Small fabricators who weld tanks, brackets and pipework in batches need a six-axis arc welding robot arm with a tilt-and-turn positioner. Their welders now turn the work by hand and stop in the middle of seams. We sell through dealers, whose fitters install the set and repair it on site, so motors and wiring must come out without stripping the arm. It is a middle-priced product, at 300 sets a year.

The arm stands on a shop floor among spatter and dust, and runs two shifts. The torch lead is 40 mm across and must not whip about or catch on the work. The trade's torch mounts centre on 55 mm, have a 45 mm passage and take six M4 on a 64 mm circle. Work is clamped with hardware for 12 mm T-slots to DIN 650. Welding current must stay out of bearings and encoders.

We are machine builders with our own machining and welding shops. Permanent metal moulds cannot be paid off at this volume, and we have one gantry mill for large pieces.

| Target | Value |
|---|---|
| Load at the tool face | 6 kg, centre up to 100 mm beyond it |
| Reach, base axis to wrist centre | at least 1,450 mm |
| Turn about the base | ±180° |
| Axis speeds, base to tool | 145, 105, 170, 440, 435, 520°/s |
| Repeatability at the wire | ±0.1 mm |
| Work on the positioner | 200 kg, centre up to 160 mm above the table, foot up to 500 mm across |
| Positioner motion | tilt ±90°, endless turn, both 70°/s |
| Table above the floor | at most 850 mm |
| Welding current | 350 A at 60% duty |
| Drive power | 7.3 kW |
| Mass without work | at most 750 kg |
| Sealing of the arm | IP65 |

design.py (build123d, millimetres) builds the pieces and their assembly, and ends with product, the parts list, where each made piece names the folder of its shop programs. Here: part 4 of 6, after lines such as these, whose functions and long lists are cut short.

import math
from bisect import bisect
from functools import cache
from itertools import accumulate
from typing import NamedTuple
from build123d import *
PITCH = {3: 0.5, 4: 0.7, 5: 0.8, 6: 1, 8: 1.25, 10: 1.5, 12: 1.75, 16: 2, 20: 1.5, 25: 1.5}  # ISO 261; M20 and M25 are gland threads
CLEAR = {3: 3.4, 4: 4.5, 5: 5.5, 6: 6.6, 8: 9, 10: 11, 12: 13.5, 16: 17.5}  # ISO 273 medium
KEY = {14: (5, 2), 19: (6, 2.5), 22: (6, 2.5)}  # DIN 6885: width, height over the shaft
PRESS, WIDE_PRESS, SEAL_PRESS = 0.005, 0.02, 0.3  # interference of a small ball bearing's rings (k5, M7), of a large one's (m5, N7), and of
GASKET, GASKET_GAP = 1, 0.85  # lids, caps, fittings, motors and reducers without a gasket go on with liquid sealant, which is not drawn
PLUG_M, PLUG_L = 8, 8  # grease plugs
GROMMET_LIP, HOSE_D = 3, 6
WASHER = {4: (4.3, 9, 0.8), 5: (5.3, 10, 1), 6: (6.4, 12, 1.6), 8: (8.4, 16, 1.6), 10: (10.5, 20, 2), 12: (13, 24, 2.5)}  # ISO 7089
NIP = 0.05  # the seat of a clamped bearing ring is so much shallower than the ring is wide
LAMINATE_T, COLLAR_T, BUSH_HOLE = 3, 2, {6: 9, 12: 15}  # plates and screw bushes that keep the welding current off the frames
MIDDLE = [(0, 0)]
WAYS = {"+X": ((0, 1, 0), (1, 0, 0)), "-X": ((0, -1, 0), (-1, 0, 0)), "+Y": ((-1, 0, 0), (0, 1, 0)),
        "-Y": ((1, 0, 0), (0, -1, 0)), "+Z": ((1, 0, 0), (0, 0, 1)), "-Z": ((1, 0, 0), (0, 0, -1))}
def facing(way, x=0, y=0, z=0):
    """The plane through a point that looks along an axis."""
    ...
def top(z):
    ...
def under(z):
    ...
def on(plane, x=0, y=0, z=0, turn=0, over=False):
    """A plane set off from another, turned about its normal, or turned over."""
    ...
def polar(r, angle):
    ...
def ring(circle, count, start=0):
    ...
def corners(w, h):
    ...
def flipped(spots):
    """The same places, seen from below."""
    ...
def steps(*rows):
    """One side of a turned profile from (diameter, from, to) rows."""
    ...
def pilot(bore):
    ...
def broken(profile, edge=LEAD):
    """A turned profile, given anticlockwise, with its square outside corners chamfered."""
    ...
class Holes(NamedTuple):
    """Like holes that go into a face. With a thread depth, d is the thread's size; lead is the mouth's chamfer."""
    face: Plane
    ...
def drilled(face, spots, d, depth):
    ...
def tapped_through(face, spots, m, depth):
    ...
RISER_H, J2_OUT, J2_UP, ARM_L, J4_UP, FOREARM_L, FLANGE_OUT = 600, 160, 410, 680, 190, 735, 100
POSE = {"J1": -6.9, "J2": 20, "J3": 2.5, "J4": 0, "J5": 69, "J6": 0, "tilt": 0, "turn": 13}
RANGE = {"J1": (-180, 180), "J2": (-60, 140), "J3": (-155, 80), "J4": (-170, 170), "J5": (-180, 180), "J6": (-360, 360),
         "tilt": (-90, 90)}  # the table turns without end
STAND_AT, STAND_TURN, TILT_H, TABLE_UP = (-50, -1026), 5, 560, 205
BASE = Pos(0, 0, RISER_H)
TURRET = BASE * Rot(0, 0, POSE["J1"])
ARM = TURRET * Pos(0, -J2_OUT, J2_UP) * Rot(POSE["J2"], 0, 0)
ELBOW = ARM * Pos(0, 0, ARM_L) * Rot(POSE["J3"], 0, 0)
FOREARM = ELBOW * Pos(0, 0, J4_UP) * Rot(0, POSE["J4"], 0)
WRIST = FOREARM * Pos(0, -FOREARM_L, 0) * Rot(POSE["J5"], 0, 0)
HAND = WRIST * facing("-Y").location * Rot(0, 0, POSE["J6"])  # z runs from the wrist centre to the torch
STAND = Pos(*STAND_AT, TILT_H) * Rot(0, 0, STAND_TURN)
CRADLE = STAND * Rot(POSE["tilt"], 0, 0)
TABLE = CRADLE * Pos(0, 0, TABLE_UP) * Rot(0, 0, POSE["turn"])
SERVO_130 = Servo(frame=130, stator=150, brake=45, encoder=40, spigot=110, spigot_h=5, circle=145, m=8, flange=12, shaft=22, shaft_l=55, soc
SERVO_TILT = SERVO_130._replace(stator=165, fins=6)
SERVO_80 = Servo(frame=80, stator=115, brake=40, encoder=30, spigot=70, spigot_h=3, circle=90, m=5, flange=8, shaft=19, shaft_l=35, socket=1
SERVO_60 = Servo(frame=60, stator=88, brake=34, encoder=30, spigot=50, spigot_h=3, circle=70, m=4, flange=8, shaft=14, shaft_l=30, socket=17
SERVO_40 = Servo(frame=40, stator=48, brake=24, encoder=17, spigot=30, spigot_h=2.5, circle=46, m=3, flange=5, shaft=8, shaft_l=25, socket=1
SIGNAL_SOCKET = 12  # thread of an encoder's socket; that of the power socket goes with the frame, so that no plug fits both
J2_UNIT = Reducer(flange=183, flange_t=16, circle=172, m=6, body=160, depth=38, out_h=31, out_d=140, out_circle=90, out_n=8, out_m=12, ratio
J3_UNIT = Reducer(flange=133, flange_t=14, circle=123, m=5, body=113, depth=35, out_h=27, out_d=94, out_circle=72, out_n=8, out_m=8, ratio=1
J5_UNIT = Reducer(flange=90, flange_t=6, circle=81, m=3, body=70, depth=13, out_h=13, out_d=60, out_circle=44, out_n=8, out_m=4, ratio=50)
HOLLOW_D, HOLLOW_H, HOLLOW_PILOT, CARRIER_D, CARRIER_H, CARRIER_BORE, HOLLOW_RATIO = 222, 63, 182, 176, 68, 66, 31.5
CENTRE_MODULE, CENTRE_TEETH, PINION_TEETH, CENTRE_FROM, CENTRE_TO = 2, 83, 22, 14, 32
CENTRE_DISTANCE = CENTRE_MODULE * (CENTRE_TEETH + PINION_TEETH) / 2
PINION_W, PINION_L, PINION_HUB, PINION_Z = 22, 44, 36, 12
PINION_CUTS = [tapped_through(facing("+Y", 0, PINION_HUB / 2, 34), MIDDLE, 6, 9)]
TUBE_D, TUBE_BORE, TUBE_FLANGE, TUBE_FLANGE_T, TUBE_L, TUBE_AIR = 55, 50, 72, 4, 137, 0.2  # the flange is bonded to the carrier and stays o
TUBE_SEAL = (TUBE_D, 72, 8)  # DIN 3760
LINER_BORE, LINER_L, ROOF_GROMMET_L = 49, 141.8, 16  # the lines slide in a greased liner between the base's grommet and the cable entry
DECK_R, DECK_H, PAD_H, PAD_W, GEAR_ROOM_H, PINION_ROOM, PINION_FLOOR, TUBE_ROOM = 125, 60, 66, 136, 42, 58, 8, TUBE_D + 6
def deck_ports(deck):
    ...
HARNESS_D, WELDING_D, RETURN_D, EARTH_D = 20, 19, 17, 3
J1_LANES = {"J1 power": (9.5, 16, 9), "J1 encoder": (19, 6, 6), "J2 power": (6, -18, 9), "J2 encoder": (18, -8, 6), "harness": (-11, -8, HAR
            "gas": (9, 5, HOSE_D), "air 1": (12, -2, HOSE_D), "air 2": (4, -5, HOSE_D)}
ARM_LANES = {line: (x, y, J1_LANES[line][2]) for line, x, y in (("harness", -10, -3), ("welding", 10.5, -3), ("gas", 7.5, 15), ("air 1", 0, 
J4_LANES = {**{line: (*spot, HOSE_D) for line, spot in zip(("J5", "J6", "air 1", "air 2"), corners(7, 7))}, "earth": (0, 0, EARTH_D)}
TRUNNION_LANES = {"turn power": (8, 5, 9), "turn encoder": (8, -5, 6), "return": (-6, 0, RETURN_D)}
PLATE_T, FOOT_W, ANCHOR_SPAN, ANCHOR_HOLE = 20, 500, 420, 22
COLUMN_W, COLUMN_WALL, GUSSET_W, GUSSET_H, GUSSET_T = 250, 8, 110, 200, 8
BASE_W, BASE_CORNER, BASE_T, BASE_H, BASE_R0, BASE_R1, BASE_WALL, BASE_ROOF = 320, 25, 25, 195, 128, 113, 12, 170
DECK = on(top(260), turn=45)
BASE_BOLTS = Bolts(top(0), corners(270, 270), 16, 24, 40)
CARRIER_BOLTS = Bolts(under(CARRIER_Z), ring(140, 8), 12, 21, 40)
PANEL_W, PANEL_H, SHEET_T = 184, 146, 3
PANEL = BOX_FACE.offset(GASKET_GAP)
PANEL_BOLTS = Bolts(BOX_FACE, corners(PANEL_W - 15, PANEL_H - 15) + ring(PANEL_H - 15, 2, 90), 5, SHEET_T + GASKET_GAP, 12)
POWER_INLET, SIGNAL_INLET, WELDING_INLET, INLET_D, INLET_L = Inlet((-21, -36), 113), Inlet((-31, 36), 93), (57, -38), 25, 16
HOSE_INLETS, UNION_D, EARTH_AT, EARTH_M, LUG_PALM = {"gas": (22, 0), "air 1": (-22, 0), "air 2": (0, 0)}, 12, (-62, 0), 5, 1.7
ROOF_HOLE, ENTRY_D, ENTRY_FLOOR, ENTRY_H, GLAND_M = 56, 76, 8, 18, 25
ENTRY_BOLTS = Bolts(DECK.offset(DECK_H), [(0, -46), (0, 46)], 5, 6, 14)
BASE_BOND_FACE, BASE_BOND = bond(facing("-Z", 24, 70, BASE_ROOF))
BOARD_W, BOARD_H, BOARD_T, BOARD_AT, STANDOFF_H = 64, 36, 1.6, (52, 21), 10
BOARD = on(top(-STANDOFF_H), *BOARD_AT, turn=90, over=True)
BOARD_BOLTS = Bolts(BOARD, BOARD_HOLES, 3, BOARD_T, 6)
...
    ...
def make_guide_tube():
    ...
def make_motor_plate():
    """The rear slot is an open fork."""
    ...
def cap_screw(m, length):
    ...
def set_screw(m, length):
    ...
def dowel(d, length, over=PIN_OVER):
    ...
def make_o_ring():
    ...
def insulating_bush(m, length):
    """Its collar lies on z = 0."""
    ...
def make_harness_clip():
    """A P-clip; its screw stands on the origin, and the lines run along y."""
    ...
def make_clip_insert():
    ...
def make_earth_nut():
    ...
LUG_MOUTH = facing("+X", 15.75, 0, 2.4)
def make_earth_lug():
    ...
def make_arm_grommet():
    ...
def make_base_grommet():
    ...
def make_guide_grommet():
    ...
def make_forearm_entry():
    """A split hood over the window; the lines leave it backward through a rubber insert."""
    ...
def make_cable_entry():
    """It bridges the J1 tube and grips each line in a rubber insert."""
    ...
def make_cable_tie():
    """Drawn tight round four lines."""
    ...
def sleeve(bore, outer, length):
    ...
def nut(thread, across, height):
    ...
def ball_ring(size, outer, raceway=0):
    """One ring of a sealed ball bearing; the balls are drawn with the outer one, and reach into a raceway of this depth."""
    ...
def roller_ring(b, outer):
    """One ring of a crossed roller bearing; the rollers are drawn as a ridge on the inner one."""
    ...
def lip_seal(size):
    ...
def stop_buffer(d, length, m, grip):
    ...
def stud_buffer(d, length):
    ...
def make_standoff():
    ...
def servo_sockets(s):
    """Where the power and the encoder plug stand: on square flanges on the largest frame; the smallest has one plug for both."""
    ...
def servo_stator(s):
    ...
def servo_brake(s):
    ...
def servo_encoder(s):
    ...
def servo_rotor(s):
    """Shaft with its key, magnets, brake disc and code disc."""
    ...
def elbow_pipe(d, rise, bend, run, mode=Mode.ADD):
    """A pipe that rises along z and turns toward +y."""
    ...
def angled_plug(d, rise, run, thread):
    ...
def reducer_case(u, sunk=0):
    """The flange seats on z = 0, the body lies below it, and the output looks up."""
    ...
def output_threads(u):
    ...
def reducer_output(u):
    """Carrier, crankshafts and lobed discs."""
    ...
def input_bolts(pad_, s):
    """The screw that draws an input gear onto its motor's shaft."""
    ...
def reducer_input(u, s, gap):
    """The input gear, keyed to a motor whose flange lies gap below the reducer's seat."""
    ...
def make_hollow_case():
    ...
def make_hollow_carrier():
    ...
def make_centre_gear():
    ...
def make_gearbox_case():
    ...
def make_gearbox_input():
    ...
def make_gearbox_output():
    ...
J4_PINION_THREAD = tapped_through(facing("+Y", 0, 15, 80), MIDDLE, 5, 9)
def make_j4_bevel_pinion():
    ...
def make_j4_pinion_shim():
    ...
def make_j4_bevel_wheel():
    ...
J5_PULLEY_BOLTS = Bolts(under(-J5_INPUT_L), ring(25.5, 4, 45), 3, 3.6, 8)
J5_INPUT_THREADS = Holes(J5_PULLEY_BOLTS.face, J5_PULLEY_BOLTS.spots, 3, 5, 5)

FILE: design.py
def make_j5_output():
    u = J5_UNIT
    return turning(broken(steps((u.out_d + 4, 0.1, 5.9), (u.out_d, 5.9, u.out_h), (J5_PILOT, u.out_h, 0.1)), 0.4), [output_threads(u)])


def make_j5_wave_generator():
    return turning(steps((J5_INPUT_D, -J5_INPUT_L, -7.9), (J5_INPUT_D + 8, -7.9, -0.1), (17, -0.1, BEARING_698[2] - J5_INPUT_L), (J5_BORE - PRESS, BEARING_698[2] - J5_INPUT_L, -J5_INPUT_L)), [J5_INPUT_THREADS])


def pulley(teeth, bore, hub=(), cuts=()):
    """A flanged HTD 3M pulley from z = 0 up, with a groove on +x; hub: diameter, from, to."""
    r = pitch_radius(teeth) - BELT_LAND
    groove = ((-1.15, 0), (-0.6, BELT_TOOTH + 0.15), (0.6, BELT_TOOTH + 0.15), (1.15, 0))
    with BuildPart() as piece:
        prism(top(1), [polar(r - depth, 360 * (k + along / BELT_PITCH) / teeth) for k in range(teeth) for along, depth in groove], PULLEY_W - 2)
        rod(top(0), round(2 * r + 3), 0, 1)
        rod(top(0), round(2 * r + 3), PULLEY_W - 1, PULLEY_W)
        if hub:
            rod(top(0), *hub)
        rod(top(0), bore, -20, 20, mode=CUT)
        holes(*cuts)
    return piece.part


PULLEY_THREADS = {"J5 motor": tapped_through(facing("+X", 7.5, 0, PULLEY_W + PULLEY_HUB / 2), MIDDLE, 3, 4), "J6 motor": tapped_through(facing("+X", 7.5, 0, -PULLEY_HUB / 2), MIDDLE, 3, 4),
                  "J6": tapped_through(facing("+X", 35, 0, PULLEY_W / 2), MIDDLE, 4, 32)}


def timing_belt(axis):
    """Round the motor's pulley at the origin and the driven one on +x."""
    small, large, teeth, *_ = BELTS[axis]
    (span, a), r1, r2 = belt_span(axis), pitch_radius(small), pitch_radius(large)
    run, first = span * math.cos(a), r1 * (math.pi / 2 + a)

    def point(s, h):
        """s along the pitch line from the motor pulley's far side, h outside it."""
        s %= teeth * BELT_PITCH
        side, s = (1, s) if s <= teeth * BELT_PITCH / 2 else (-1, teeth * BELT_PITCH - s)
        if s < first:
            return -(r1 + h) * math.cos(s / r1), side * (r1 + h) * math.sin(s / r1)
        if s < first + run:
            return (r1 + h) * math.sin(a) + (s - first) * math.cos(a), side * ((r1 + h) * math.cos(a) - (s - first) * math.sin(a))
        t = math.pi / 2 - a - (s - first - run) / r2
        return span + (r2 + h) * math.cos(t), side * (r2 + h) * math.sin(t)

    tooth = ((-1, 0), (-0.5, BELT_TOOTH), (0.5, BELT_TOOTH), (1, 0))
    back = [point(s, BELT_BACK) for s in (-first, 0, first, first + run, teeth * BELT_PITCH / 2, -first - run)]
    with BuildPart() as belt:
        with BuildLine() as loop:
            ThreePointArc(*back[:3])
            Line(*back[2:4])
            ThreePointArc(*back[3:])
            Line(back[-1], back[0])
        inside = Wire.make_polygon([point(k * BELT_PITCH + along, -BELT_LAND - depth) for k in range(teeth) for along, depth in tooth])
        extrude(Face(loop.wire(), [inside]), BELT_W, dir=(0, 0, 1), clean=False)
    return belt.part


# ---------------------------------------------------------------- Bought: welding gear and fittings
def make_sensor_base():
    """Its spring and contact are not drawn"""
    return turning(steps((pilot(SENSOR_PILOT), DISC_TO - 3, DISC_TO), (SENSOR_D, DISC_TO, SENSOR_FLANGE_TO), (66, SENSOR_FLANGE_TO, SENSOR_BASE_TO), (55, SENSOR_BASE_TO, SENSOR_BASE_TO - 2),
                         (60, SENSOR_BASE_TO - 2, SENSOR_SEAT), (J6_BORE, SENSOR_SEAT, DISC_TO - 3)),
                   [SENSOR_BOLTS.clear(), Holes(under(DISC_TO), flipped(DISC_PINS[1].spots), SMALL_PIN[0], PIN_DEPTH)])


def make_sensor_carrier():
    """The side that yields: its foot is sprung onto the base's seat, and its cone holds the neck."""
    with BuildPart() as carrier:
        turned([*steps((58, SENSOR_SEAT, SENSOR_SEAT + 4), (48, SENSOR_SEAT + 4, CARRIER_FROM), (SENSOR_D, CARRIER_FROM, BOOT_TO), (92, BOOT_TO, SENSOR_RING_TO - 10), (94, SENSOR_RING_TO - 10, SENSOR_RING_TO)),
                (36, SENSOR_RING_TO + 2), (28, 198), (23, 208), (21, SENSOR_TO),
                *steps((32, SENSOR_TO, NUT_TO - 6), (NECK_D + 5, NUT_TO - 6, NUT_TO - 9), (NECK_D, NUT_TO - 9, 210), (6, 210, 160), (42, 160, SENSOR_SEAT))])
        holes(SENSOR_ACCESS, Holes(SENSOR_ACCESS.face.offset(20), SENSOR_ACCESS.spots, SENSOR_ACCESS.d + 3, 20))
        with Locations(Rot(0, 0, 30) * facing("+X", 22, 0, 206).location):  # the neck's locating screw
            add(cap_screw(4, 6))
    return carrier.part


@cache
def make_sensor_plug():
    r = SENSOR_ACCESS.d / 2
    return turning([(0, -6), (r - 0.4, -6), (r + SEAL_PRESS / 2, -5), (r + SEAL_PRESS / 2, 0), (r + 1, 0), (r + 1, 2.5), (r - 1, 5), (0, 5)])


def make_sensor_boot():
    """Hollow folds between two cuffs, which are stretched over base and carrier."""
    folds, start, root, cuff = 5, DISC_TO + 2, BOOT_R - 4, SENSOR_D / 2 - SEAL_PRESS
    rise = (BOOT_TO - start) / folds
    with BuildPart() as boot:
        with BuildSketch(facing("-Y")):
            with BuildLine():
                for inset, rows in ((0, range(folds)), (BOOT_WALL, range(1, folds - 1))):
                    for z in (start + k * rise for k in rows):
                        ThreePointArc((root - inset, z), (BOOT_R - 1.5 * inset, z + rise / 2), (root - inset, z + rise))
                for end, inward in ((start, 1), (BOOT_TO, -1)):
                    Polyline((root, end), (cuff, end), (cuff, end + 5 * inward), (root - BOOT_WALL, end + rise * inward))
            make_face()
        revolve(axis=Axis.Z)
    return boot.part


def make_neck_nut():
    with BuildPart() as piece:
        turned(broken(steps((44, SENSOR_TO + 0.5, NUT_TO), (NECK_D + 5.2, NUT_TO, NUT_TO - 4), (32, NUT_TO - 4, SENSOR_TO + 0.5)), 1))
        rod(top(0), 4, SENSOR_TO, NUT_TO, ring(46.4, 16), CUT)
    return piece.part


def make_swan_neck():
    end = NOZZLE.offset(12).origin
    with BuildPart() as neck:
        with BuildLine(facing("-Y")) as path:
            FilletPolyline((0, 210), (0, NECK_STRAIGHT + NECK_BEND_R * math.tan(math.radians(NECK_BEND / 2))), (end.X, end.Z), radius=NECK_BEND_R)
        with BuildSketch(top(210)):
            Circle(NECK_D / 2)
            Circle(3, mode=CUT)
        sweep(path=path.wire())
        turned(steps((NECK_D + 5, NUT_TO - 9, NUT_TO - 6), (30, NUT_TO - 6, NUT_TO - 4), (NECK_D + 1, NUT_TO - 4, 263), (NECK_D + 3, 263, 277), (NECK_D - 2, 277, NUT_TO - 9)))
    return neck.part


def make_gas_nozzle():
    return turning([(NECK_D / 2, 0), (NOZZLE_D / 2, 0), (NOZZLE_D / 2, NOZZLE_L - 16), (8, NOZZLE_L), (6.5, NOZZLE_L), (NECK_D / 2, NOZZLE_L - 16)])


def make_contact_tip():
    """With its gas diffuser and the end of the wire."""
    return turning([(0, 4), *steps((6, 4, 12), (11, 12, 38), (7, 38, NOZZLE_L - 6)), (2, NOZZLE_L - 1), *steps((1.2, NOZZLE_L - 1, NOZZLE_L + STICKOUT)), (0, NOZZLE_L + STICKOUT)])


FEEDER_THREADS = Holes(under(0), FEEDER_BOLTS.spots, 6, 12, 12)


def make_wire_feeder():
    wire = facing("+Y", z=J4_UP - FEEDER_Z)
    with BuildPart() as feeder:
        extrude(pad(top(0), *FEEDER_FOOT), 112)
        fillet(feeder.edges().group_by(Axis.Z)[-1], 5)
        rod(facing("-X", 0, 0, 46), 64, 30, 92)  # motor
        rod(facing("+X", 22, 0, J4_UP - FEEDER_Z - 8), 28, 0, 2, corners(40, 32))  # feed rolls
        rod(wire, 44, -72, -50)
        rod(wire, 16, 50, 76)  # takes the liner from the wire drum
        rod(FEEDER_CURRENT, 20, -20, 0)
        rod(FEEDER_GAS, 10, -16, 0)
        holes(FEEDER_THREADS)
    return feeder.part


@cache
def make_welding_socket():
    """For the 13 mm pin of EN 60974-12."""
    return turning([(0, -INLET_L), *steps((INLET_D, -INLET_L, 0), (34, 0, 3), (28, 3, 20), (13, 20, -6)), (0, -6)])


@cache
def rectangular_socket(inlet):
    """The bulkhead housing with its locking pins, and the insert."""
    (length, width), bolts = inlet.opening(), inlet.bolts()
    with BuildPart() as socket:
        extrude(pad(top(0), inlet.length, 43, 4), bolts.grip)
        extrude(pad(top(0), length + 7, 43, 4), 29)
        rod(facing("+Y", z=18), 5, -25, 25, [(x * (length / 2 - 8), 0) for x in (-1, 1)])
        extrude(pad(top(29), length, width + 1, 2), -14, mode=CUT)
        extrude(pad(top(-INLET_L), length - 12, width - 1, 2), INLET_L + 24)
        holes(bolts.clear(top(bolts.grip)))
    return socket.part


@cache
def make_battery_box():
    with BuildPart() as box:
        extrude(pad(top(0), 80, 14, 5), BATTERY_BOLTS.grip)
        extrude(pad(top(0), 60, 38, 4), 20)
        holes(BATTERY_BOLTS.clear(top(BATTERY_BOLTS.grip)))
    return box.part


def make_harness_plug():
    """Coupling ring, angled backshell and cable clamp; the jacket ends in the clamp."""
    mouth = facing("+Y", z=62)
    with BuildPart() as plug_:
        elbow_pipe(26, 62, 24, 46)
        turned(broken([(0, SHELL_H), *steps((SHELL_D, SHELL_H, 6), (COUPLING_D, 6, 22), (31, 22, 34)), (0, 34)], 1))
        rod(top(0), 3, 6, 22, ring(COUPLING_D + 1.6, 18), CUT)
        rod(top(0), SHELL_D, 0, SHELL_H, mode=CUT)
        rod(mouth, 31, 30, 46)
        extrude(pad(mouth.offset(37), 42, 12, 3), 8)
    return plug_.part


def make_harness_receptacle():
    with BuildPart() as receptacle:
        turned(broken([(0, -BACKSHELL_L), *steps((24, -BACKSHELL_L, -28), (29, -28, -14), (SHELL_D, -14, SHELL_H)), (0, SHELL_H)]))
        extrude(pad(top(0), SHELL_FLANGE, SHELL_FLANGE, 3), RECEPTACLE_BOLTS.grip)
        holes(RECEPTACLE_BOLTS.clear(top(RECEPTACLE_BOLTS.grip)))
    return receptacle.part


@cache
def make_bulkhead_union():
    with BuildPart() as union:
        turned(steps((UNION_D, -INLET_L, 14), (13, 14, 17), (HOSE_D, 17, -INLET_L)))
        extrude(hexagon(top(0), 15), 5)
        rod(top(0), 4, 0, 5, mode=CUT)
    return union.part


@cache
def make_air_outlet():
    with BuildPart() as outlet:
        turned([(1.8, -OUTLET_TAIL), (2.1, 4 - OUTLET_TAIL), *steps((3.6, 4 - OUTLET_TAIL, -10), (5, -10, 0), (9, 0, 12), (2.5, 12, -OUTLET_TAIL))])
        extrude(hexagon(top(0), 10), 5)
        rod(top(0), 2.5, 0, 5, mode=CUT)
    return outlet.part


@cache
def make_cable_gland():
    with BuildPart() as gland:
        turned([(0, -8), *steps((GLAND_M, -8, 22)), (10.5, 27), (0, 27)])
        extrude(hexagon(top(0), 29), 6.5)
        extrude(hexagon(top(11), 29), 10)
        rod(top(0), 17, -8, 27, mode=CUT)
    return gland.part


def make_air_unit():
    """Valve, filter and regulator on their wall plate."""
    with BuildPart() as unit:
        extrude(pad(top(0), 72, 20, 3), AIR_BOLTS.grip)
        extrude(pad(top(0), 40, 44, 4), 50)
        turned([(0, -90), *steps((34, -90, -22), (38, -22, 40), (28, 40, 72), (12, 72, 92), (22, 92, 140), (13, 140, 164)), (0, 164)], facing("+Y", z=28))
        rod(facing("-X", 0, 20, 28), 22, 0, 26)  # gauge
        holes(drilled(top(AIR_BOLTS.grip), [(-28, 0), (28, 0)], CLEAR[5], AIR_BOLTS.grip))
    return unit.part


SPINDLE_L = TABLE_UP + HUB_Z + SPINDLE_SEAT - FLOOR_Z + LAMINATE_T


def make_pickup_housing():
    with BuildPart() as housing:
        turned([(0, 0), *steps((PICKUP_D, 0, PICKUP_L), (24, PICKUP_L, PICKUP_L + 20)), (0, PICKUP_L + 20)])
        extrude(pad(top(0), PICKUP_D + 4, 108, 10), PICKUP_FOOT)
        turned([(0, 0), *steps((24.1, 0, 20), (36.1, 20, 120)), (0, 120)], mode=CUT)
        holes(drilled(top(PICKUP_FOOT), PICKUP_BOLTS.spots, BUSH_HOLE[6], PICKUP_FOOT))
    return housing.part


def make_pickup_spindle():
    end = -SPINDLE_L - SPINDLE_D
    with BuildPart() as spindle:
        turned([(0, end), *steps((SPINDLE_D, end, -SPINDLE_L), (24, -SPINDLE_L, 20.1), (36, 20.1, 119.9)), (0, 119.9)])
        extrude(hexagon(top(end), 8), 8, mode=CUT)
    return spindle.part


def make_vessel():
    """The work: a flanged pipe with a dished end, two branches and a setting pin."""
    with BuildPart() as vessel:
        with BuildSketch(facing("-Y")):
            with BuildLine():
                Polyline((68, 286), (68, WORK_FLANGE_T), (128, WORK_FLANGE_T), (128, 0), (63, 0), (63, 300), (0, 325), (0, 396), (4, 378), (9, 378), (9, 366), (20, 366), (20, 335))
                Spline((20, 335), (56, 320), (68, 286), tangents=((1, -0.1), (0, -1)))
            make_face()
        revolve(axis=Axis.Z)
        turned([(67, 283), (69.5, 286), (67, 289)])
        turned([(67, WORK_FLANGE_T), (72, WORK_FLANGE_T), (67, WORK_FLANGE_T + 5)])
        holes(Holes(facing("-Y", 0, -21, 346), MIDDLE, 6, 10))
        for way in ("+X", "-X"):
            turned(steps((57, 60, 131), (160, 131, 149), (48, 149, 60)), facing(way, z=222))
            turned([(28, 127), (32, 131), (28, 131)], facing(way, z=222))
            holes(drilled(facing(way, z=222).offset(149), ring(125, 4, 45), 18, 18))
        holes(drilled(top(WORK_FLANGE_T), ring(210, 8, 0), 18, WORK_FLANGE_T))
    return vessel.part


# ---------------------------------------------------------------- Where the units sit
def at(link, plane):
    return link * plane.location


def belt_plane(axis):
    motor = wrist_motor(axis).origin
    return Plane((BELTS[axis][4], motor.Y, motor.Z), (0, -FOREARM_L - motor.Y, -motor.Z), (-1, 0, 0))


def set_in(place, thread, shaft_r, length):
    """A set screw in a radial thread, with its tip on the shaft."""
    return at(place, thread.face.offset(shaft_r + length - thread.face.origin.dot(thread.face.z_dir)))


def bundle(link, *rows):
    """Places along a bundle of lines, from its point, heading and twist at each."""
    return [at(link, on(Plane(spot, (-way[1], way[0], 0), way), turn=twist)) for spot, way, twist in rows]


HALF_TURN = Rot(0, 0, 180)
SIDES = (STAND, STAND * HALF_TURN)
DECKS = (at(TURRET, DECK), at(CRADLE, TURN_DECK))
CARRIERS = (at(BASE, top(DECK.origin.Z)), at(TABLE, under(TURN_DECK.origin.Z - TABLE_UP)))
PINIONS = [deck * Pos(CENTRE_DISTANCE, 0, PINION_Z) * Rot(0, 0, 180 / PINION_TEETH) for deck in DECKS]
# The large servo drives J1, the table's turn and J2, in that order; the tilt has a slower and stronger one of the same frame.
LARGE_MOTORS = [at(TURRET, on(J1_MOTOR_BOLTS.face, turn=-90, over=True)), at(CRADLE, on(TURN_MOTOR_BOLTS.face, turn=180, over=True)), at(TURRET, on(J2_PAD, over=True))]
LARGE_ROTORS = [*[p * Pos(0, 0, PAD_H - PINION_Z) * Rot(180, 0, 0) for p in PINIONS], at(TURRET, on(J2_PAD, over=True))]
TILT_MOTOR, TILT_CASE, TILT_OUTPUT = at(STAND, on(TILT_MOTOR_BOLTS.face, turn=-90, over=True)), at(STAND, TILT_SEAT), at(CRADLE, TILT_SEAT)
TILT_STOPS, IDLE_HUB = [at(at(STAND, DRIVE_FACE), block) for block in TILT_BLOCKS], at(CRADLE * HALF_TURN, facing("+X", TRUNNION_X))
LEVER = at(BASE, PIVOT_BOLTS.face.offset(LEVER_AIR))
J3_MOTOR, J4_MOTOR = at(ELBOW, on(J3_PAD, turn=-90, over=True)), at(ELBOW, on(J4_MOTOR_BOLTS.face, turn=90, over=True))
WRIST_MOTORS, BELT_PLACES = [at(FOREARM, wrist_motor(axis)) for axis in BELTS], [at(FOREARM, belt_plane(axis)) for axis in BELTS]
WRIST_CASES = [WRIST_MOTORS[0] * HALF_TURN, WRIST_MOTORS[1]]  # their plugs lie between them
MOTOR_PLATES = [WRIST_MOTORS[0], at(WRIST_MOTORS[1], under(MOTOR_PLATE_T))]
J5_PULLEY = BELT_PLACES[0] * Pos(belt_span("J5")[0], 0, 0) * Rot(0, 0, 180 / BELTS["J5"][1])
J5_INPUT = J5_PULLEY * Pos(0, 0, BELTS["J5"][4] - J5_SEAT.origin.X) * Rot(0, 180, 0)
J6_INPUT, OFFSET_SHAFT = at(WRIST, on(facing("-X"), turn=180)), at(WRIST, OFFSET_AXIS)
J6_PULLEY, J6_BEVEL_PINION = J6_INPUT * Pos(0, 0, -BELTS["J6"][4]), J6_INPUT * Pos(0, 0, -OFFSET_X)
J4_BEVEL_PINION = at(ELBOW, facing("-Z", 0, NECK_Y, J4_UP))
SHELF = at(ELBOW, on(facing("+Z", SHELF_X, SHELF_BOLTS.face.origin.Y, SHELF_Z), turn=-90))
PANELS = (at(BASE, PANEL), at(STAND, SOCKET_PLATE_BOLTS.face.offset(GASKET_GAP)))
EARTHS = [place * Pos(*EARTH_AT) * Rot(180, 0, 0) for place in PANELS]
BONDED = [("ground", BASE, BASE_BOND), ("ground", at(STAND, IDLE_FACE.offset(-PLATE_T)), STAND_BOND), ("forearm", FOREARM, FOREARM_BOND)]
BONDS = [at(link, bolts.face) for _, link, bolts in BONDED]
CONDUIT = SHELF * Pos(*CONDUIT_AT, SHELF_T) * Rot(0, 0, 105)
UNION_HOLES = [(SHELF * Pos(*spot), SHELF_T) for spot in UNIONS_AT] + [(PANELS[0] * Pos(*spot), SHEET_T) for spot in HOSE_INLETS.values()]
UNIONS = [place * Pos(0, 0, t) for place, t in UNION_HOLES]
ARM_WAYS = [at(ARM, facing("+Y", *spot)) * Rot(over, 0, 0) for spot, over in zip(ARM_CABLE_WAYS, (0, 180))]
TRUNNION_WAYS = [at(STAND, on(facing("+Z", -PEDESTAL_X, 0, WALL_T + 1.3 - HEAD_R), turn=90)), at(CRADLE, facing("+X", SADDLE_T - SADDLE_X))]
# The loop that lets J1 turn begins at the clip
J1_LOOP = bundle(BASE, (at(CLIP_BOLTS.face.location, CLIP_LOOP).position, (*polar(1, -112.5), 0), 30), ((-64, -52, 47), (0.42, -0.84, -0.34), 33), ((28, -88, 24), (0.97, 0.26, 0), 28),
                 ((86, -24, 24), (0.1, 1, 0), 40), ((74, 19, 34), (-0.57, 0.72, 0.4), 31), ((41, 36, 59), (-0.8, 0, 0.62), 3))
# The one that lets J4 turn hangs free behind its motor, from the second tie to the guide's eye: it pays out 320, and J4 takes 295 at the end of its range
J4_LOOP = bundle(ELBOW, ((44, -56, -98), (-1, 0.4, -0.3), 180), ((-86, -42, -118), (-0.7, 0.6, -0.35), 180), ((-90, 20, -152), (0.3, 0.85, -0.4), 180), ((-68, 78, -170), (0.3, 1, -0.1), 180),
                 ((-52, 116, -136), (0.2, 0, 1), -120), ((-44, 76, -100), (0.05, -1, 0.1), -20), ((-40, -2, -94), (0.1, -1, 0.05), 0),
                 ((-54, -116, -72), (-0.2, -0.9, 0.35), 0), ((*GUIDE_EYE, NECK_FROM - GUIDE_T / 2), (-0.1, -0.4, 0.9), 0))
HOOD_WAY = at(at(FOREARM, HOOD_FACE), HOOD_MOUTH)
TIES = [*J4_LOOP[:2], HOOD_WAY * Pos(0, 0, -20)]
FEEDER, PICKUP = ELBOW * Pos(0, FEEDER_Y, FEEDER_Z), at(CRADLE, PICKUP_BOLTS.face.offset(LAMINATE_T))
AIR_UNIT = at(STAND, on(AIR_BOLTS.face, AIR_BOLTS.spots[0][0] + 28, AIR_BOLTS.spots[0][1]))
# Plugs: diameter, rise, run, thread
POWER_PLUG, SMALL_POWER_PLUG, HYBRID_PLUG = (25, 37, 76, SERVO_130.socket), (18, 16, 32, SERVO_80.socket), (14, 12, 26, SERVO_40.socket)
SIGNAL_PLUG, SMALL_PLUG = (21, 33, 76, SIGNAL_SOCKET), (12, 10, 24, SIGNAL_SOCKET)
POWER_PLUGS, SIGNAL_PLUGS = ([at(motor, on(servo_sockets(s)[k], turn=turn)) for motor, s, turn in zip([*LARGE_MOTORS, TILT_MOTOR], [SERVO_130] * 3 + [SERVO_TILT], turns)]
                             for k, turns in enumerate(((0, -90, 0, -90), (20, -90, -20, -90))))
HYBRID_PLUGS = [at(motor, on(servo_sockets(SERVO_40)[0], turn=turn)) for motor, turn in zip(WRIST_CASES, (-90, 90))]
SMALL_POWER_PLUGS, SMALL_PLUGS = ([at(motor, on(servo_sockets(s)[k], turn=-90)) for motor, s in ((J3_MOTOR, SERVO_80), (J4_MOTOR, SERVO_60))] for k in (0, 1))
OFFSET_RACES = [OFFSET_SHAFT * Pos(0, 0, z) for z in OFFSET_BEARINGS]
INPUT_RACES = [J6_INPUT * Pos(0, 0, z) for z in (1 - WRIST_X, J5_INPUT_L - J5_SEAT.origin.X - BEARING_698[2])]
CLAMPS = [TABLE * Rot(0, 0, angle) for angle in CLAMP_ANGLES]
SMALL_DOWELS = [at(FOREARM, on(J4_SHAFT_FACE, *J4_PIN_AT[0], J4_SHOULDER - 8)), HAND * Pos(*FLANGE_PIN.spots[0], FLANGE_OUT - 7), HAND * Pos(*DISC_PINS[1].spots[0], DISC_TO - 8)]

# Cap screws, class 12.9: for each set its body, its link and its sizes
SCREWS = {
    "Base bolt": [("ground", BASE, BASE_BOLTS)],
    "Connector plate screw": [("ground", BASE, PANEL_BOLTS)],
    "Socket screw": [("ground", place, inlet.bolts()) for place in PANELS for inlet in (POWER_INLET, SIGNAL_INLET)],
    "Board screw": [("ground", place, BOARD_BOLTS) for place in PANELS],
    "Battery box screw": [("ground", place, BATTERY_BOLTS) for place in PANELS],
    "Harness clip screw": [("ground", BASE, CLIP_BOLTS)],
    "Frame earth screw": BONDED,
    "Stop plate screw": [("ground", BASE, STOP_PLATE_BOLTS)],
    "Stop pivot screw": [("ground", BASE, PIVOT_BOLTS)],
    "J1 buffer screw": [("ground", BASE, J1_STOP_BOLTS)],
    "J1 carrier screw": [("ground", BASE, CARRIER_BOLTS)],
    "J1 case screw": [("turret", TURRET, J1_CASE_BOLTS)],
    "J1 motor screw": [("turret", TURRET, J1_MOTOR_BOLTS)],
    "Cable entry screw": [("turret", TURRET, ENTRY_BOLTS)],
    "J2 case screw": [("turret", TURRET, J2_CASE_BOLTS)],
    "J2 motor screw": [("turret", TURRET, J2_MOTOR_BOLTS)],
    "J2 draw screw": [("J2 rotor", TURRET, input_bolts(J2_PAD, SERVO_130))],
    "J2 buffer screw": [("turret", TURRET, J2_STOP_BOLTS)],
    "J2 output screw": [("lower arm", ARM, J2_OUT_BOLTS)],
    "Stop block screw": [("lower arm", ARM, BLOCK_BOLTS)],
    "J3 buffer screw": [("lower arm", ARM, J3_STOP_BOLTS)],
    "J3 output screw": [("lower arm", ARM, J3_OUT_BOLTS)],
    "Hub lid screw": [("lower arm", ARM, J2_LID_BOLTS), ("lower arm", ARM, J3_LID_BOLTS)],
    "J3 case screw": [("elbow", ELBOW, J3_CASE_BOLTS)],

    "J3 motor screw": [("elbow", ELBOW, J3_MOTOR_BOLTS)],
    "J3 draw screw": [("J3 rotor", ELBOW, input_bolts(J3_PAD, SERVO_80))],
    "J4 bearing screw": [("elbow", ELBOW, J4_RING_BOLTS)],
    "J4 gearbox screw": [("elbow", ELBOW, GEARBOX_BOLTS)],
    "J4 motor screw": [("elbow", ELBOW, J4_MOTOR_BOLTS)],
    "Elbow cover screw": [("elbow", ELBOW, COVER_BOLTS)],
    "Harness bracket screw": [("elbow", ELBOW, SHELF_BOLTS)],
    "Receptacle screw": [("elbow", SHELF, RECEPTACLE_BOLTS)],
    "Feeder bracket screw": [("elbow", ELBOW, FEEDER_BRACKET_BOLTS)],
    "Feeder screw": [("elbow", ELBOW, FEEDER_BOLTS)],
    "Loop guide screw": [("elbow", ELBOW, GUIDE_BOLTS)],
    "J4 wheel screw": [("forearm", FOREARM, WHEEL_BOLTS)],
    "Forearm root screw": [("forearm", FOREARM, ROOT_BOLTS)],
    "J5 case screw": [("forearm", FOREARM, J5_CASE_BOLTS)],
    "J5 motor screw": [("forearm", WRIST_MOTORS[0], WRIST_MOTOR_BOLTS)],
    "J6 motor screw": [("forearm", WRIST_MOTORS[1], WRIST_MOTOR_BOLTS)],
    "Motor plate screw": [("forearm", FOREARM, MOTOR_PLATE_BOLTS)],
    "Forearm entry screw": [("forearm", FOREARM, HOOD_BOLTS)],
    "Side cover screw": [("forearm", FOREARM, SIDE_BOLTS)],
    "J5 pulley screw": [("J5 input", J5_INPUT, J5_PULLEY_BOLTS)],
    "Wrist screw": [("wrist", WRIST, WRIST_BOLTS)],
    "Wrist cap screw": [("wrist", WRIST, CAP_BOLTS)],
    "J6 bearing screw": [("wrist", WRIST, J6_RING_BOLTS)],
    "Pinion lid screw": [("wrist", WRIST, PINION_LID_BOLTS)],
    "Tool flange screw": [("hand", HAND, FLANGE_BOLTS)],
    "Insulating disc screw": [("hand", HAND, DISC_BOLTS)],
    "Sensor screw": [("hand", HAND, SENSOR_BOLTS)],
    "Tilt case screw": [("ground", STAND, TILT_CASE_BOLTS)],
    "Tilt adapter screw": [("ground", TILT_CASE, ADAPTER_BOLTS)],
    "Tilt stop screw": [("ground", STAND, TILT_BLOCK_BOLTS)],
    "Tilt motor screw": [("ground", STAND, TILT_MOTOR_BOLTS)],
    "Tilt draw screw": [("tilt rotor", STAND, input_bolts(TILT_MOTOR_BOLTS.face, SERVO_TILT))],
    "Idle bearing screw": [("ground", STAND, IDLE_BOLTS)],
    "Air unit screw": [("ground", STAND, AIR_BOLTS)],
    "Socket plate screw": [("ground", STAND, SOCKET_PLATE_BOLTS)],
    "Pedestal lid screw": [("ground", STAND, STAND_LID_BOLTS)],
    "Trunnion screw": [("cradle", CRADLE, TRUNNION_BOLTS), ("cradle", CRADLE * HALF_TURN, TRUNNION_BOLTS)],
    "Saddle screw": [("cradle", CRADLE, SADDLE_BOLTS), ("cradle", CRADLE * HALF_TURN, SADDLE_BOLTS)],
    "Hatch screw": [("cradle", CRADLE, bolts) for bolts in HATCH_BOLTS],
    "Turn case screw": [("cradle", CRADLE, TURN_CASE_BOLTS)],
    "Turn motor screw": [("cradle", CRADLE, TURN_MOTOR_BOLTS)],
    "Gear housing screw": [("cradle", CRADLE, FLOOR_BOLTS)],
    "Pickup screw": [("cradle", CRADLE, PICKUP_BOLTS)],
    "Table hub screw": [("table", TABLE, HUB_BOLTS)],
    "Faceplate screw": [("table", TABLE, TABLE_BOLTS)],
    "Clamp screw": [("table", TABLE, CLAMP_BOLTS)],
    "Heel screw": [("table", TABLE, HEEL_BOLTS)],
}
UNDER_HEADS = {**{f"{name} screw": [f"{name} washer"] for name in ("Saddle", "Motor plate", "Idle bearing", "Frame earth")},
               **{f"{name} screw": [f"{name} bush", f"{name} washer"] for name in ("Feeder", "Pickup", "Table hub")}}
# Plugs 1 to 13: J1 (2), J2, the two hubs of the lower arm, J4, the forearm (3), the wrist, the table's turn (2), the drain of J1
# 14 to 23: the outlets of J2, J3, J4 and the wrist (2), the forearm's tip, the tilt (2), the tip's inner face (2)
PLUGS = [at(link, on(h.face, x, y)) for link, sets in (
    (TURRET, TURRET_PORTS), (ARM, ARM_PORTS), (ELBOW, ELBOW_PORTS), (FOREARM, [FIXTURE_HOLES]), (WRIST, WRIST_PORTS), (CRADLE, [deck_ports(TURN_DECK)]),
    (TURRET, [J1_DRAIN, J2_OUTLET]), (ELBOW, [J3_OUTLET]), (at(ELBOW, COVER_BOLTS.face), [J4_OUTLET]), (WRIST, WRIST_OUTLETS), (FOREARM, [TIP_PORT]),
    (TILT_OUTPUT, [TILT_PORTS]), (FOREARM, [TIP_PLUGS])) for h in sets for x, y in h.spots]


def heads(name, below=0):
    """Where the heads of a set of screws bear, or so far below."""
    return [at(link, on(b.face, x, y, b.grip - below)) for _, link, b in SCREWS[name] for x, y in b.spots]


def screws(name):
    b = SCREWS[name][0][2]
    return [place * cap_screw(b.m, b.length) for place in heads(name)]


def washers(name):
    size = WASHER[SCREWS[name][0][2].m]
    return [place * sleeve(*size) for place in heads(name, size[2])]


def bushes(name, length):
    m = SCREWS[name][0][2].m
    return [place * insulating_bush(m, length) for place in heads(name, WASHER[m][2] + COLLAR_T)]


# ---------------------------------------------------------------- Words of the product's description
def point(place, *xyz):
    return [round(v, 3) for v in (place * Pos(*xyz)).position]


def heading(place, way):
    tip = (place * Pos(*WAYS[way][1] if way in WAYS else way)).position
    return [round(v, 6) for v in (tip - place.position).normalized()]


def threads(*sets, male=False):
    return [{"male": male, "d": h.d, "pitch": PITCH[h.d], "from": point(h.face.location, x, y, 0), "to": point(h.face.location, x, y, -h.thread)}
            for h in sets if h.thread for x, y in h.spots]


def fine_thread(d, pitch, start, end, male, plane=Plane.XY):
    return [{"male": male, "d": d, "pitch": pitch, "from": point(plane.location, 0, 0, start), "to": point(plane.location, 0, 0, end)}]


def made(material, finish, *names):
    return {name: {"folder": name.lower().replace(" ", "_"), "material": material, "finish": finish} for name in names}


def bought(title, material, finish, grams, tapped=None, **more):
    return {"bought": title, "material": material, "finish": finish, "grams": grams, **({"threads": tapped} if tapped else {}), **more}


def servo(name, s, title, grams):
    title = f"AC servo motor {s.frame} frame, 200 V, {title}, 17 bit absolute encoder"
    power, signal = (fine_thread(d, 1, 0, -6, False, socket) for d, socket in zip((s.socket, SIGNAL_SOCKET), servo_sockets(s)))
    return {f"{name} stator": bought(title, "steel", BLACK, 0.56 * grams, power), f"{name} brake": bought(title, "steel", BLACK, 0.16 * grams),
            f"{name} encoder": bought(title, "aluminium", BLACK, 0.04 * grams, signal if s.frame > 40 else None),
            f"{name} rotor": bought(title, "steel", BRIGHT, 0.24 * grams, fine_thread(6, 1, s.shaft_l, s.shaft_l - 16, False) if s.shaft in KEY else None)}


def cycloidal(name, u, rating, grams, finish, in_case=(), in_output=()):
    title = f"cycloidal reducer, two-stage, with main bearings and lip seal, {u.ratio} to 1, {rating}"
    return {f"{name} case": bought(title, "alloy steel", finish, 0.3 * grams, threads(*in_case)),
            f"{name} output": bought(title, "alloy steel", finish, 0.66 * grams, threads(output_threads(u), *in_output)),
            f"{name} input gear": bought(title, "alloy steel", BRIGHT, 0.04 * grams)}


def some(name, count, first=1):
    return [f"{name}-{k}" for k in range(first, first + count)]


def case_of(motor, k=1):
    return [f"{motor} {part}-{k}" for part in ("stator", "brake", "encoder")]


def whole(motor, k=1):
    return [*case_of(motor, k), f"{motor} rotor-{k}"]


def rings(bearing, k=1):
    return [f"{bearing} outer ring-{k}", f"{bearing} inner ring-{k}"]


def hinge(name, parent, child, place, way="+Z"):
    joint = {"name": name, "type": "hinge", "on": parent, "moves": child, "at": point(place, 0, 0, 0), "axis": heading(place, way)}
    return {**joint, "range": [end - POSE[name] for end in RANGE[name]]} if name in RANGE else joint


def arm_at(*angles):
    return {f"J{k + 1}": angle for k, angle in enumerate(angles)}


def put(names, place=None, way="+Z", travel=120):
    step = {"put": [names] if isinstance(names, str) else names}
    return {**step, "from": heading(place, way), "travel": travel} if place else step


def steer(names, *moves):
    """A step whose way out is several straight moves: place, heading and length of each."""
    return {**put(names), "path": [[round(length * v, 3) for v in heading(place, way)] for place, way, length in moves]}


def tighten(*names, back=0, then=None):
    """A step for each set of screws and for what lies under their heads, along their axis; then is the move that takes them on into the open."""
    sets = [(some(piece, len(b.spots), 1 + k * len(b.spots)), at(link, b.face), b.length + 2 + back)
            for name in names for k, (_, link, b) in enumerate(SCREWS[name]) for piece in (*UNDER_HEADS.get(name, ()), name)]
    return [steer(copies, (place, "+Z", travel), then) if then else put(copies, place, travel=travel) for copies, place, travel in sets]


def plug(first, count=1):
    return put(some("Screw plug", count, first), PLUGS[first - 1])


def group(name, steps_, place, way="+Z", travel=200):
    return [{"group": name, "steps": steps_}, put("@" + name, place, way, travel)]


def panel_fittings(k):
    """Sockets, earth screw, cells and board: 1 in the base, 2 in the positioner."""
    place = PANELS[k - 1]
    return [put([f"{kind} socket-{k}" for kind in ("Power", "Signal", "Welding")], place), *tighten("Socket screw")[2 * k - 2:2 * k], put(f"Lock nut-{k}", place, "-Z"),
            put(f"Earth screw-{k}", place, travel=20), *[put(f"Earth {part}-{k}", EARTHS[k - 1], travel=20) for part in ("lug", "nut")],
            put(f"Battery box-{k}", place), tighten("Battery box screw")[k - 1], put(some("Standoff", 4, 4 * k - 3), place, "-Z"), put(f"Battery board-{k}", place, "-Z"), tighten("Board screw")[k - 1]]


def earth_point(k):
    return [put(f"Earth lug-{k + 3}", BONDS[k], travel=20), *tighten("Frame earth screw")[2 * k:2 * k + 2]]


def geared_motor(k):
    return {"group": f"geared motor {k}", "steps": [put(whole("Large servo", k)), put(f"Motor pinion-{k}", PINIONS[k - 1], "-Z", 60), put(f"Pinion set screw-{k}", PINIONS[k - 1], "+Y", 15)]}


def reducer(axis):
    return [f"{axis} reducer {part}-1" for part in ("case", "output", "input gear")]


def direct_drive(axis, unit_, motor, seat_, then=None):
    return [put(unit_, seat_, travel=170), *tighten(f"{axis} case screw", back=20, then=then), put(motor, seat_, "-Z"), *tighten(f"{axis} motor screw"), *tighten(f"{axis} draw screw", back=130, then=then)]


def cable(d, finish, *way):
    """way: body, place, point and heading of each point that the cable passes."""
    return {"d": d, "finish": finish, "through": [[name, point(place, *xyz), heading(place, toward)] for name, place, xyz, toward in way]}


def into_plug(name, place, size):
    return name, place, (0, size[2], size[1]), "-Y"


def behind(k, spot, dx=0, dy=0):
    """The back of a socket or union: 0 in the base, 1 in the positioner."""
    return "ground", PANELS[k], (spot[0] + dx, spot[1] + dy, SHEET_T - INLET_L), "-Z"


def up_the_base(line, start, *way):
    """A line from the connector plate through the clip, round the base and up the J1 tube; only the clip and the cable entry grip it."""
    x, y, d = J1_LANES[line]
    return cable(d, SHEATH, start, *[("ground", place, (x, y, 0), "+Z") for place in J1_LOOP], ("ground", TURRET, (x, y, BASE_ROOF - 6), "+Z"),
                 ("turret", TURRET, (x, y, ENTRY_BOLTS.face.origin.Z + ENTRY_H), "+Z"), *way)


def up_the_arm(line, start, *way):
    """A line that goes on round the back of J2, in a free loop with slack for the whole range, and up inside the lower arm."""
    (x, y, _), (u, v, _), (low, high) = J1_LANES[line], ARM_LANES[line], ARM_WAYS
    return up_the_base(line, start, ("turret", TURRET, (-94, y + 6, 434 + x), "-X"), ("turret", TURRET, (x - 1.6 * u - 266, 2.5 * y + v + 104, 520), (-0.2, 0, 1)),
                       ("lower arm", low, (u, v, 8), "-Z"), ("lower arm", low, (u, v, -7), "-Z"), ("lower arm", low, (u + 4, 88, v - 86), "+Y"),
                       ("lower arm", high, (u + 10, 90, 82 - v), (-0.1, -1, 0)), ("lower arm", high, (u, v, 7), "-Z"), ("lower arm", high, (u, v, -8), "-Z"), *way)


def air_line(line, union, aside):
    """An air hose from the base to its union beside the J3 motor."""
    u, v, _ = ARM_LANES[line]
    return up_the_arm(line, behind(0, HOSE_INLETS[line]), ("lower arm", ARM, (-144 - u, 166 + v, 552), (0.6, 0.3, 0.7)), ("elbow", ELBOW, (-36 - u, 178, 14), (0.6, -0.3, 0.7)),
                      ("elbow", ELBOW, (42 + aside, 84, 86), (0.45, -0.9, 0.25)), ("elbow", ELBOW, (74 + aside, -30 - aside, 100 + aside), (0.3, -0.9, -0.35)), ("elbow", union, (0, 0, 17), "-Z"))


def through_the_trunnion(line, start, *way):
    """A line from a socket in the idle pedestal into the cradle; it twists between the two grommets."""
    (y, z, d), (head, saddle) = TRUNNION_LANES[line], TRUNNION_WAYS
    return cable(d, SHEATH, start, ("ground", STAND, (4 - PEDESTAL_X - z, -start[2][0], STAND_WINDOW_Z + start[2][1] + 60), "+Z"), ("ground", head, (y, z, -20), "+Z"),
                 ("ground", head, (y, z, 72), "+Z"), ("ground", STAND, (-PEDESTAL_IN - PLATE_T - 4, y, z), "+X"), ("cradle", saddle, (y, z, GROMMET_LIP), "+Z"), *way)


def panel_leads(k):
    """From the earth screw to the power socket's earth contact, from the cells to their board, and from there to the encoders' cores at the signal socket."""
    place, board = PANELS[k], at(PANELS[k], BOARD)
    return [cable(EARTH_D, "green plastic", ("ground", EARTHS[k], LUG_MOUTH.origin, "+X"), ("ground", place, (-34, -2, -20), "-Z"), ("ground", place, (-44, -19, -42), (-0.5, -0.85, 0)),
                  (*behind(k, POWER_INLET.spot, -33)[:3], "+Z")),
            cable(3, "red plastic", ("ground", at(place, BATTERY_BOLTS.face), (0, 0, 0), "-Z"), ("ground", board, (0, 0, 0), "+Z")),
            cable(4, SHEATH, ("ground", board, (0, 11, BOARD_T), "+Z"), ("ground", place, (16, 30, -40), (-1, 0.3, 0)), (*behind(k, SIGNAL_INLET.spot, 22)[:3], "+Z"))]


def from_the_shelf(x, y):
    return "elbow", SHELF, (CONDUIT_AT[0] + x, CONDUIT_AT[1] + y, SHELF_T - BACKSHELL_L), "-Z"


def to_the_forearm(line):
    """Round the J4 loop, into the hood, and up through the window."""
    u, v, _ = J4_LANES[line]
    return [*[("elbow", place, (u, v, 0), "+Z") for place in J4_LOOP], *[("forearm", HOOD_WAY, (u, v, z), "+Z") for z in (-20, 6)], ("forearm", HOOD_WAY, (u, 30, 30 - v), "+Y")]


def to_the_outlet(line, k):
    x = HOOD_FACE.origin.X + J4_LANES[line][0]
    return [*to_the_forearm(line), ("forearm", FOREARM, (x, -360 - 12 * k, 9 * k - 16), "-Y"), ("forearm", at(FOREARM, OUTLET_FACE), (*OUTLETS[k], -OUTLET_TAIL), "+Z")]


YELLOW, BLACK, BRIGHT, DARK, SHEATH, HOSE = "#f5a818 paint", "#1b1c1e paint", "bright steel", "blackened steel", "black rubber", "#1f4fd0 plastic"

if __name__ == "__main__":
    assembly = Compound(children=[
        # Riser and base
        Pos(0, 0, 0) * make_riser_foot(),  # Riser foot-1
        Pos(0, 0, PLATE_T) * make_riser_column(),  # Riser column-1
        *[at(Rot(0, 0, 90 * k), facing("-Y", COLUMN_W / 2, GUSSET_T / 2, PLATE_T)) * make_riser_gusset() for k in range(4)],  # Riser gusset
        Pos(0, 0, RISER_H - PLATE_T) * make_riser_top(),  # Riser top-1
        *[BASE * Pos(x, y, -DOWEL_L / 2) * dowel(DOWEL_D, DOWEL_L, 0) for x, y in DOWELS],  # Dowel
        BASE * make_base(),  # Base-1
        at(BASE, under(BASE_ROOF)) * make_base_grommet(),  # Base grommet-1
        BASE * Pos(0, 0, BASE_ROOF + ROOF_GROMMET_L) * sleeve(LINER_BORE, TUBE_BORE, LINER_L),  # Tube liner-1
        at(BASE, CLIP_BOLTS.face) * make_harness_clip(),  # Harness clip-1
        J1_LOOP[0] * make_clip_insert(),  # Clip insert-1
        at(BASE, STOP_PLATE_BOLTS.face) * make_j1_stop_plate(),  # J1 stop plate-1
        LEVER * make_j1_stop_lever(),  # J1 stop lever-1
        at(BASE, PIVOT_BOLTS.face) * make_j1_stop_pivot(),  # J1 stop pivot-1
        *[place * stop_buffer(J1_BUFFER_D, J1_BUFFER_L, J1_STOP_BOLTS.m, J1_STOP_BOLTS.grip) for place in heads("J1 buffer screw", J1_STOP_BOLTS.grip)],  # J1 stop buffer
        *[place * Pos(0, 0, -(GASKET_GAP + GASKET) / 2) * make_connector_gasket() for place in PANELS],  # Connector gasket
        PANELS[0] * make_connector_plate(),  # Connector plate-1
        *[place * Pos(*EARTH_AT, SHEET_T) * cap_screw(EARTH_M, 12) for place in PANELS],  # Earth screw
        *[place * make_earth_lug() for place in EARTHS + BONDS],  # Earth lug
        *washers("Frame earth screw"),  # Frame earth washer
        *[place * Pos(0, 0, LUG_PALM) * make_earth_nut() for place in EARTHS],  # Earth nut
        *[at(place, POWER_INLET.bolts().face) * rectangular_socket(POWER_INLET) for place in PANELS],  # Power socket
        *[at(place, SIGNAL_INLET.bolts().face) * rectangular_socket(SIGNAL_INLET) for place in PANELS],  # Signal socket
        *[place * Pos(*WELDING_INLET, SHEET_T) * make_welding_socket() for place in PANELS],  # Welding socket
        *[place * Pos(*WELDING_INLET, -4) * nut(INLET_D, 30, 4) for place in PANELS],  # Lock nut
        *[place * make_standoff() for place in heads("Board screw", BOARD_T + STANDOFF_H)],  # Standoff
        *[at(place, BOARD) * make_battery_board() for place in PANELS],  # Battery board
        *[at(place, BATTERY_BOLTS.face) * make_battery_box() for place in PANELS],  # Battery box
        # The hollow drives of J1 and of the table
        *[place * make_hollow_case() for place in DECKS],  # Hollow reducer case
        *[place * make_hollow_carrier() for place in CARRIERS],  # Hollow reducer carrier
        *[place * make_centre_gear() for place in DECKS],  # Hollow reducer centre gear
        *[place * Pos(0, 0, -CARRIER_H - TUBE_FLANGE_T) * make_cable_tube() for place in CARRIERS],  # Cable tube
        *[place * Pos(0, 0, h - 4) * Rot(180, 0, 0) * lip_seal(TUBE_SEAL) for place, h in zip(DECKS, (DECK_H, PAD_H))],  # Tube seal
        *[place * make_motor_pinion() for place in PINIONS],  # Motor pinion
        *[set_in(place, PINION_CUTS[0], SERVO_130.shaft / 2, 6) * set_screw(6, 6) for place in PINIONS],  # Pinion set screw
        *[place * servo_stator(SERVO_130) for place in LARGE_MOTORS],  # Large servo stator
        *[place * servo_brake(SERVO_130) for place in LARGE_MOTORS],  # Large servo brake
        *[place * servo_encoder(SERVO_130) for place in LARGE_MOTORS],  # Large servo encoder
        *[place * servo_rotor(SERVO_130) for place in LARGE_ROTORS],  # Large servo rotor
        *[place * angled_plug(*POWER_PLUG) for place in POWER_PLUGS],  # Power plug
        *[place * angled_plug(*SIGNAL_PLUG) for place in SIGNAL_PLUGS],  # Signal plug
        # Turret and J2
        TURRET * make_turret(),  # Turret-1
        TURRET * Pos(ENTRY_BOLTS.face.origin) * make_cable_entry(),  # Cable entry-1
        at(TURRET, J2_SEAT) * reducer_case(J2_UNIT),  # J2 reducer case-1
        at(ARM, facing("-X", J2_SEAT_X)) * reducer_output(J2_UNIT),  # J2 reducer output-1
        at(TURRET, J2_SEAT) * reducer_input(J2_UNIT, SERVO_130, J2_PAD_X - J2_SEAT_X),  # J2 reducer input gear-1
        *[at(TURRET, on(J2_STOP_BOLTS.face, *spot)) * stop_buffer(BUFFER_D, BUFFER_L, J2_STOP_BOLTS.m, J2_STOP_BOLTS.grip) for spot in J2_STOP_BOLTS.spots],  # J2 stop buffer
        *[place * set_screw(PLUG_M, PLUG_L) for place in PLUGS],  # Screw plug
        # Lower arm and J3
        ARM * make_lower_arm(),  # Lower arm-1

        *[place * Rot(lean, 0, 0) * make_arm_grommet() for place, lean in zip(ARM_WAYS, (-ARM_BACK_LEAN, 0))],  # Arm grommet
        at(ARM, J2_LID_BOLTS.face) * make_j2_hub_lid(),  # J2 hub lid-1
        at(ARM, J3_LID_BOLTS.face) * make_j3_hub_lid(),  # J3 hub lid-1
        at(ARM, BLOCK_BOLTS.face) * make_j2_stop_block(),  # J2 stop block-1
        *[at(ARM, on(BLOCK_BOLTS.face, *spot, -BLOCK_PIN[1] / 2)) * dowel(*BLOCK_PIN) for spot in BLOCK_PINS],  # Stop block dowel
        at(ARM, on(J3_STOP_BOLTS.face, *J3_STOP_AT)) * stop_buffer(J3_BUFFER_D, J3_BUFFER_L, J3_STOP_BOLTS.m, J3_STOP_BOLTS.grip),  # J3 stop buffer-1
        at(ELBOW, J3_SEAT) * reducer_case(J3_UNIT),  # J3 reducer case-1
        at(ARM, facing("-X", J3_SEAT_X, 0, ARM_L)) * reducer_output(J3_UNIT),  # J3 reducer output-1
        at(ELBOW, J3_SEAT) * reducer_input(J3_UNIT, SERVO_80, J3_PAD_X - J3_SEAT_X),  # J3 reducer input gear-1
        J3_MOTOR * servo_stator(SERVO_80),  # J3 servo stator-1
        J3_MOTOR * servo_brake(SERVO_80),  # J3 servo brake-1
        J3_MOTOR * servo_encoder(SERVO_80),  # J3 servo encoder-1
        at(ELBOW, on(J3_PAD, over=True)) * servo_rotor(SERVO_80),  # J3 servo rotor-1
        # Elbow and J4
        ELBOW * make_elbow_housing(),  # Elbow housing-1
        at(ELBOW, COVER_BOLTS.face) * make_elbow_cover(),  # Elbow cover-1
        *[at(ELBOW, face) * stud_buffer(*J3_END_BUFFER) for face in J3_SECTOR_ENDS],  # J3 end buffer
        at(ELBOW, J4_AXIS.offset(HUB_Y)) * roller_ring(J4_BEARING, True),  # J4 bearing outer ring-1
        at(FOREARM, facing("+Y", y=HUB_Y)) * roller_ring(J4_BEARING, False),  # J4 bearing inner ring-1
        at(ELBOW, J4_SEAT.offset(NIP)) * make_j4_clamp_ring(),  # J4 clamp ring-1
        at(ELBOW, J4_AXIS.offset(NOSE_Y + 1)) * lip_seal(NOSE_SEAL),  # J4 front seal-1
        at(ELBOW, on(FEEDER_BRACKET_BOLTS.face, z=-0.5, over=True)) * lip_seal(REAR_SEAL),  # J4 rear seal-1
        at(ELBOW, COVER_BOLTS.face.offset(-2)) * ball_ring(REAR_BEARING, True),  # J4 rear bearing outer ring-1
        at(ELBOW, COVER_BOLTS.face.offset(-2)) * ball_ring(REAR_BEARING, False),  # J4 rear bearing inner ring-1
        at(FOREARM, J4_SHAFT_FACE) * make_j4_shaft(),  # J4 shaft-1
        at(FOREARM, WHEEL_BOLTS.face) * make_j4_wheel_shim(),  # J4 wheel shim-1
        at(FOREARM, on(J4_SHAFT_FACE, *J4_PIN_AT[0], -(J4_BEARING.width + ROOT_PIN[1]) / 2)) * dowel(*ROOT_PIN),  # Forearm dowel-1
        *[place * dowel(*SMALL_PIN) for place in SMALL_DOWELS],  # Small dowel
        at(FOREARM, facing("+Y", y=NECK_Y)) * make_j4_bevel_wheel(),  # J4 bevel wheel-1
        J4_BEVEL_PINION * make_j4_bevel_pinion(),  # J4 bevel pinion-1
        at(ELBOW, GEARBOX.offset(COLLAR_H)) * make_j4_pinion_shim(),  # J4 pinion shim-1
        set_in(J4_BEVEL_PINION, J4_PINION_THREAD, GEARBOX_SHAFT / 2, 8) * set_screw(5, 8),  # Bevel set screw-1
        at(ELBOW, GEARBOX) * make_gearbox_case(),  # J4 gearbox case-1
        at(ELBOW, GEARBOX.offset(O_RING_ROOM[1] / 2)) * make_o_ring(),  # Gearbox O-ring-1
        at(ELBOW, GEARBOX) * make_gearbox_input(),  # J4 gearbox input-1
        at(ELBOW, GEARBOX) * make_gearbox_output(),  # J4 gearbox output-1
        J4_MOTOR * servo_stator(SERVO_60),  # J4 servo stator-1
        J4_MOTOR * servo_brake(SERVO_60),  # J4 servo brake-1
        J4_MOTOR * servo_encoder(SERVO_60),  # J4 servo encoder-1
        at(ELBOW, GEARBOX.offset(-GEARBOX_L)) * servo_rotor(SERVO_60),  # J4 servo rotor-1
        *[place * angled_plug(*SMALL_PLUG) for place in SMALL_PLUGS],  # Small plug
        *[place * angled_plug(*SMALL_POWER_PLUG) for place in SMALL_POWER_PLUGS],  # Small power plug
        SHELF * make_harness_bracket(),  # Harness bracket-1
        CONDUIT * make_harness_plug(),  # Harness connector-1
        at(SHELF, RECEPTACLE_BOLTS.face) * make_harness_receptacle(),  # Harness receptacle-1
        *[place * make_bulkhead_union() for place in UNIONS],  # Bulkhead union
        *[place * Pos(0, 0, -4) * nut(UNION_D, 15, 4) for place, _ in UNION_HOLES],  # Union nut
        *[place * make_cable_tie() for place in TIES],  # Cable tie
        ELBOW * Pos(0, 0, NECK_FROM - GUIDE_T) * make_loop_guide(),  # Loop guide-1
        ELBOW * Pos(*GUIDE_EYE, NECK_FROM - GUIDE_T) * make_guide_grommet(),  # Guide grommet-1
        ELBOW * Pos(0, BELL_BACK + COVER_H, FEEDER_SHELF_Z) * make_feeder_bracket(),  # Feeder bracket-1
        FEEDER * Pos(0, 0, -LAMINATE_T) * make_feeder_insulator(),  # Feeder insulator-1
        *bushes("Feeder screw", FEEDER_BRACKET["t"] - 0.5),  # Feeder bush
        *washers("Feeder screw"),  # Feeder washer
        FEEDER * make_wire_feeder(),  # Wire feeder-1
        # Forearm and J5
        FOREARM * make_forearm(),  # Forearm-1
        at(FOREARM, facing("+Y", y=COLLAR_TO)) * make_j4_seal_ring(),  # J4 seal ring-1
        FOREARM * make_side_gasket(),  # Side gasket-1
        FOREARM * make_side_cover(),  # Side cover-1
        at(FOREARM, facing("+Y", y=MOUTH_Y)) * make_guide_tube(),  # Guide tube-1
        at(FOREARM, HOOD_FACE) * make_forearm_entry(),  # Forearm entry-1
        *[at(FOREARM, on(OUTLET_FACE, *spot)) * make_air_outlet() for spot in OUTLETS],  # Air outlet
        *[place * make_motor_plate() for place in MOTOR_PLATES],  # Motor plate
        *washers("Motor plate screw"),  # Motor plate washer
        *[place * servo_stator(SERVO_40) for place in WRIST_CASES],  # Wrist servo stator
        *[place * servo_brake(SERVO_40) for place in WRIST_CASES],  # Wrist servo brake
        *[place * servo_encoder(SERVO_40) for place in WRIST_CASES],  # Wrist servo encoder
        *[place * Pos(0, 0, belt[4] - MOTOR_X) * servo_rotor(SERVO_40) for place, belt in zip(BELT_PLACES, BELTS.values())],  # Wrist servo rotor
        *[place * angled_plug(*HYBRID_PLUG) for place in HYBRID_PLUGS],  # Hybrid plug
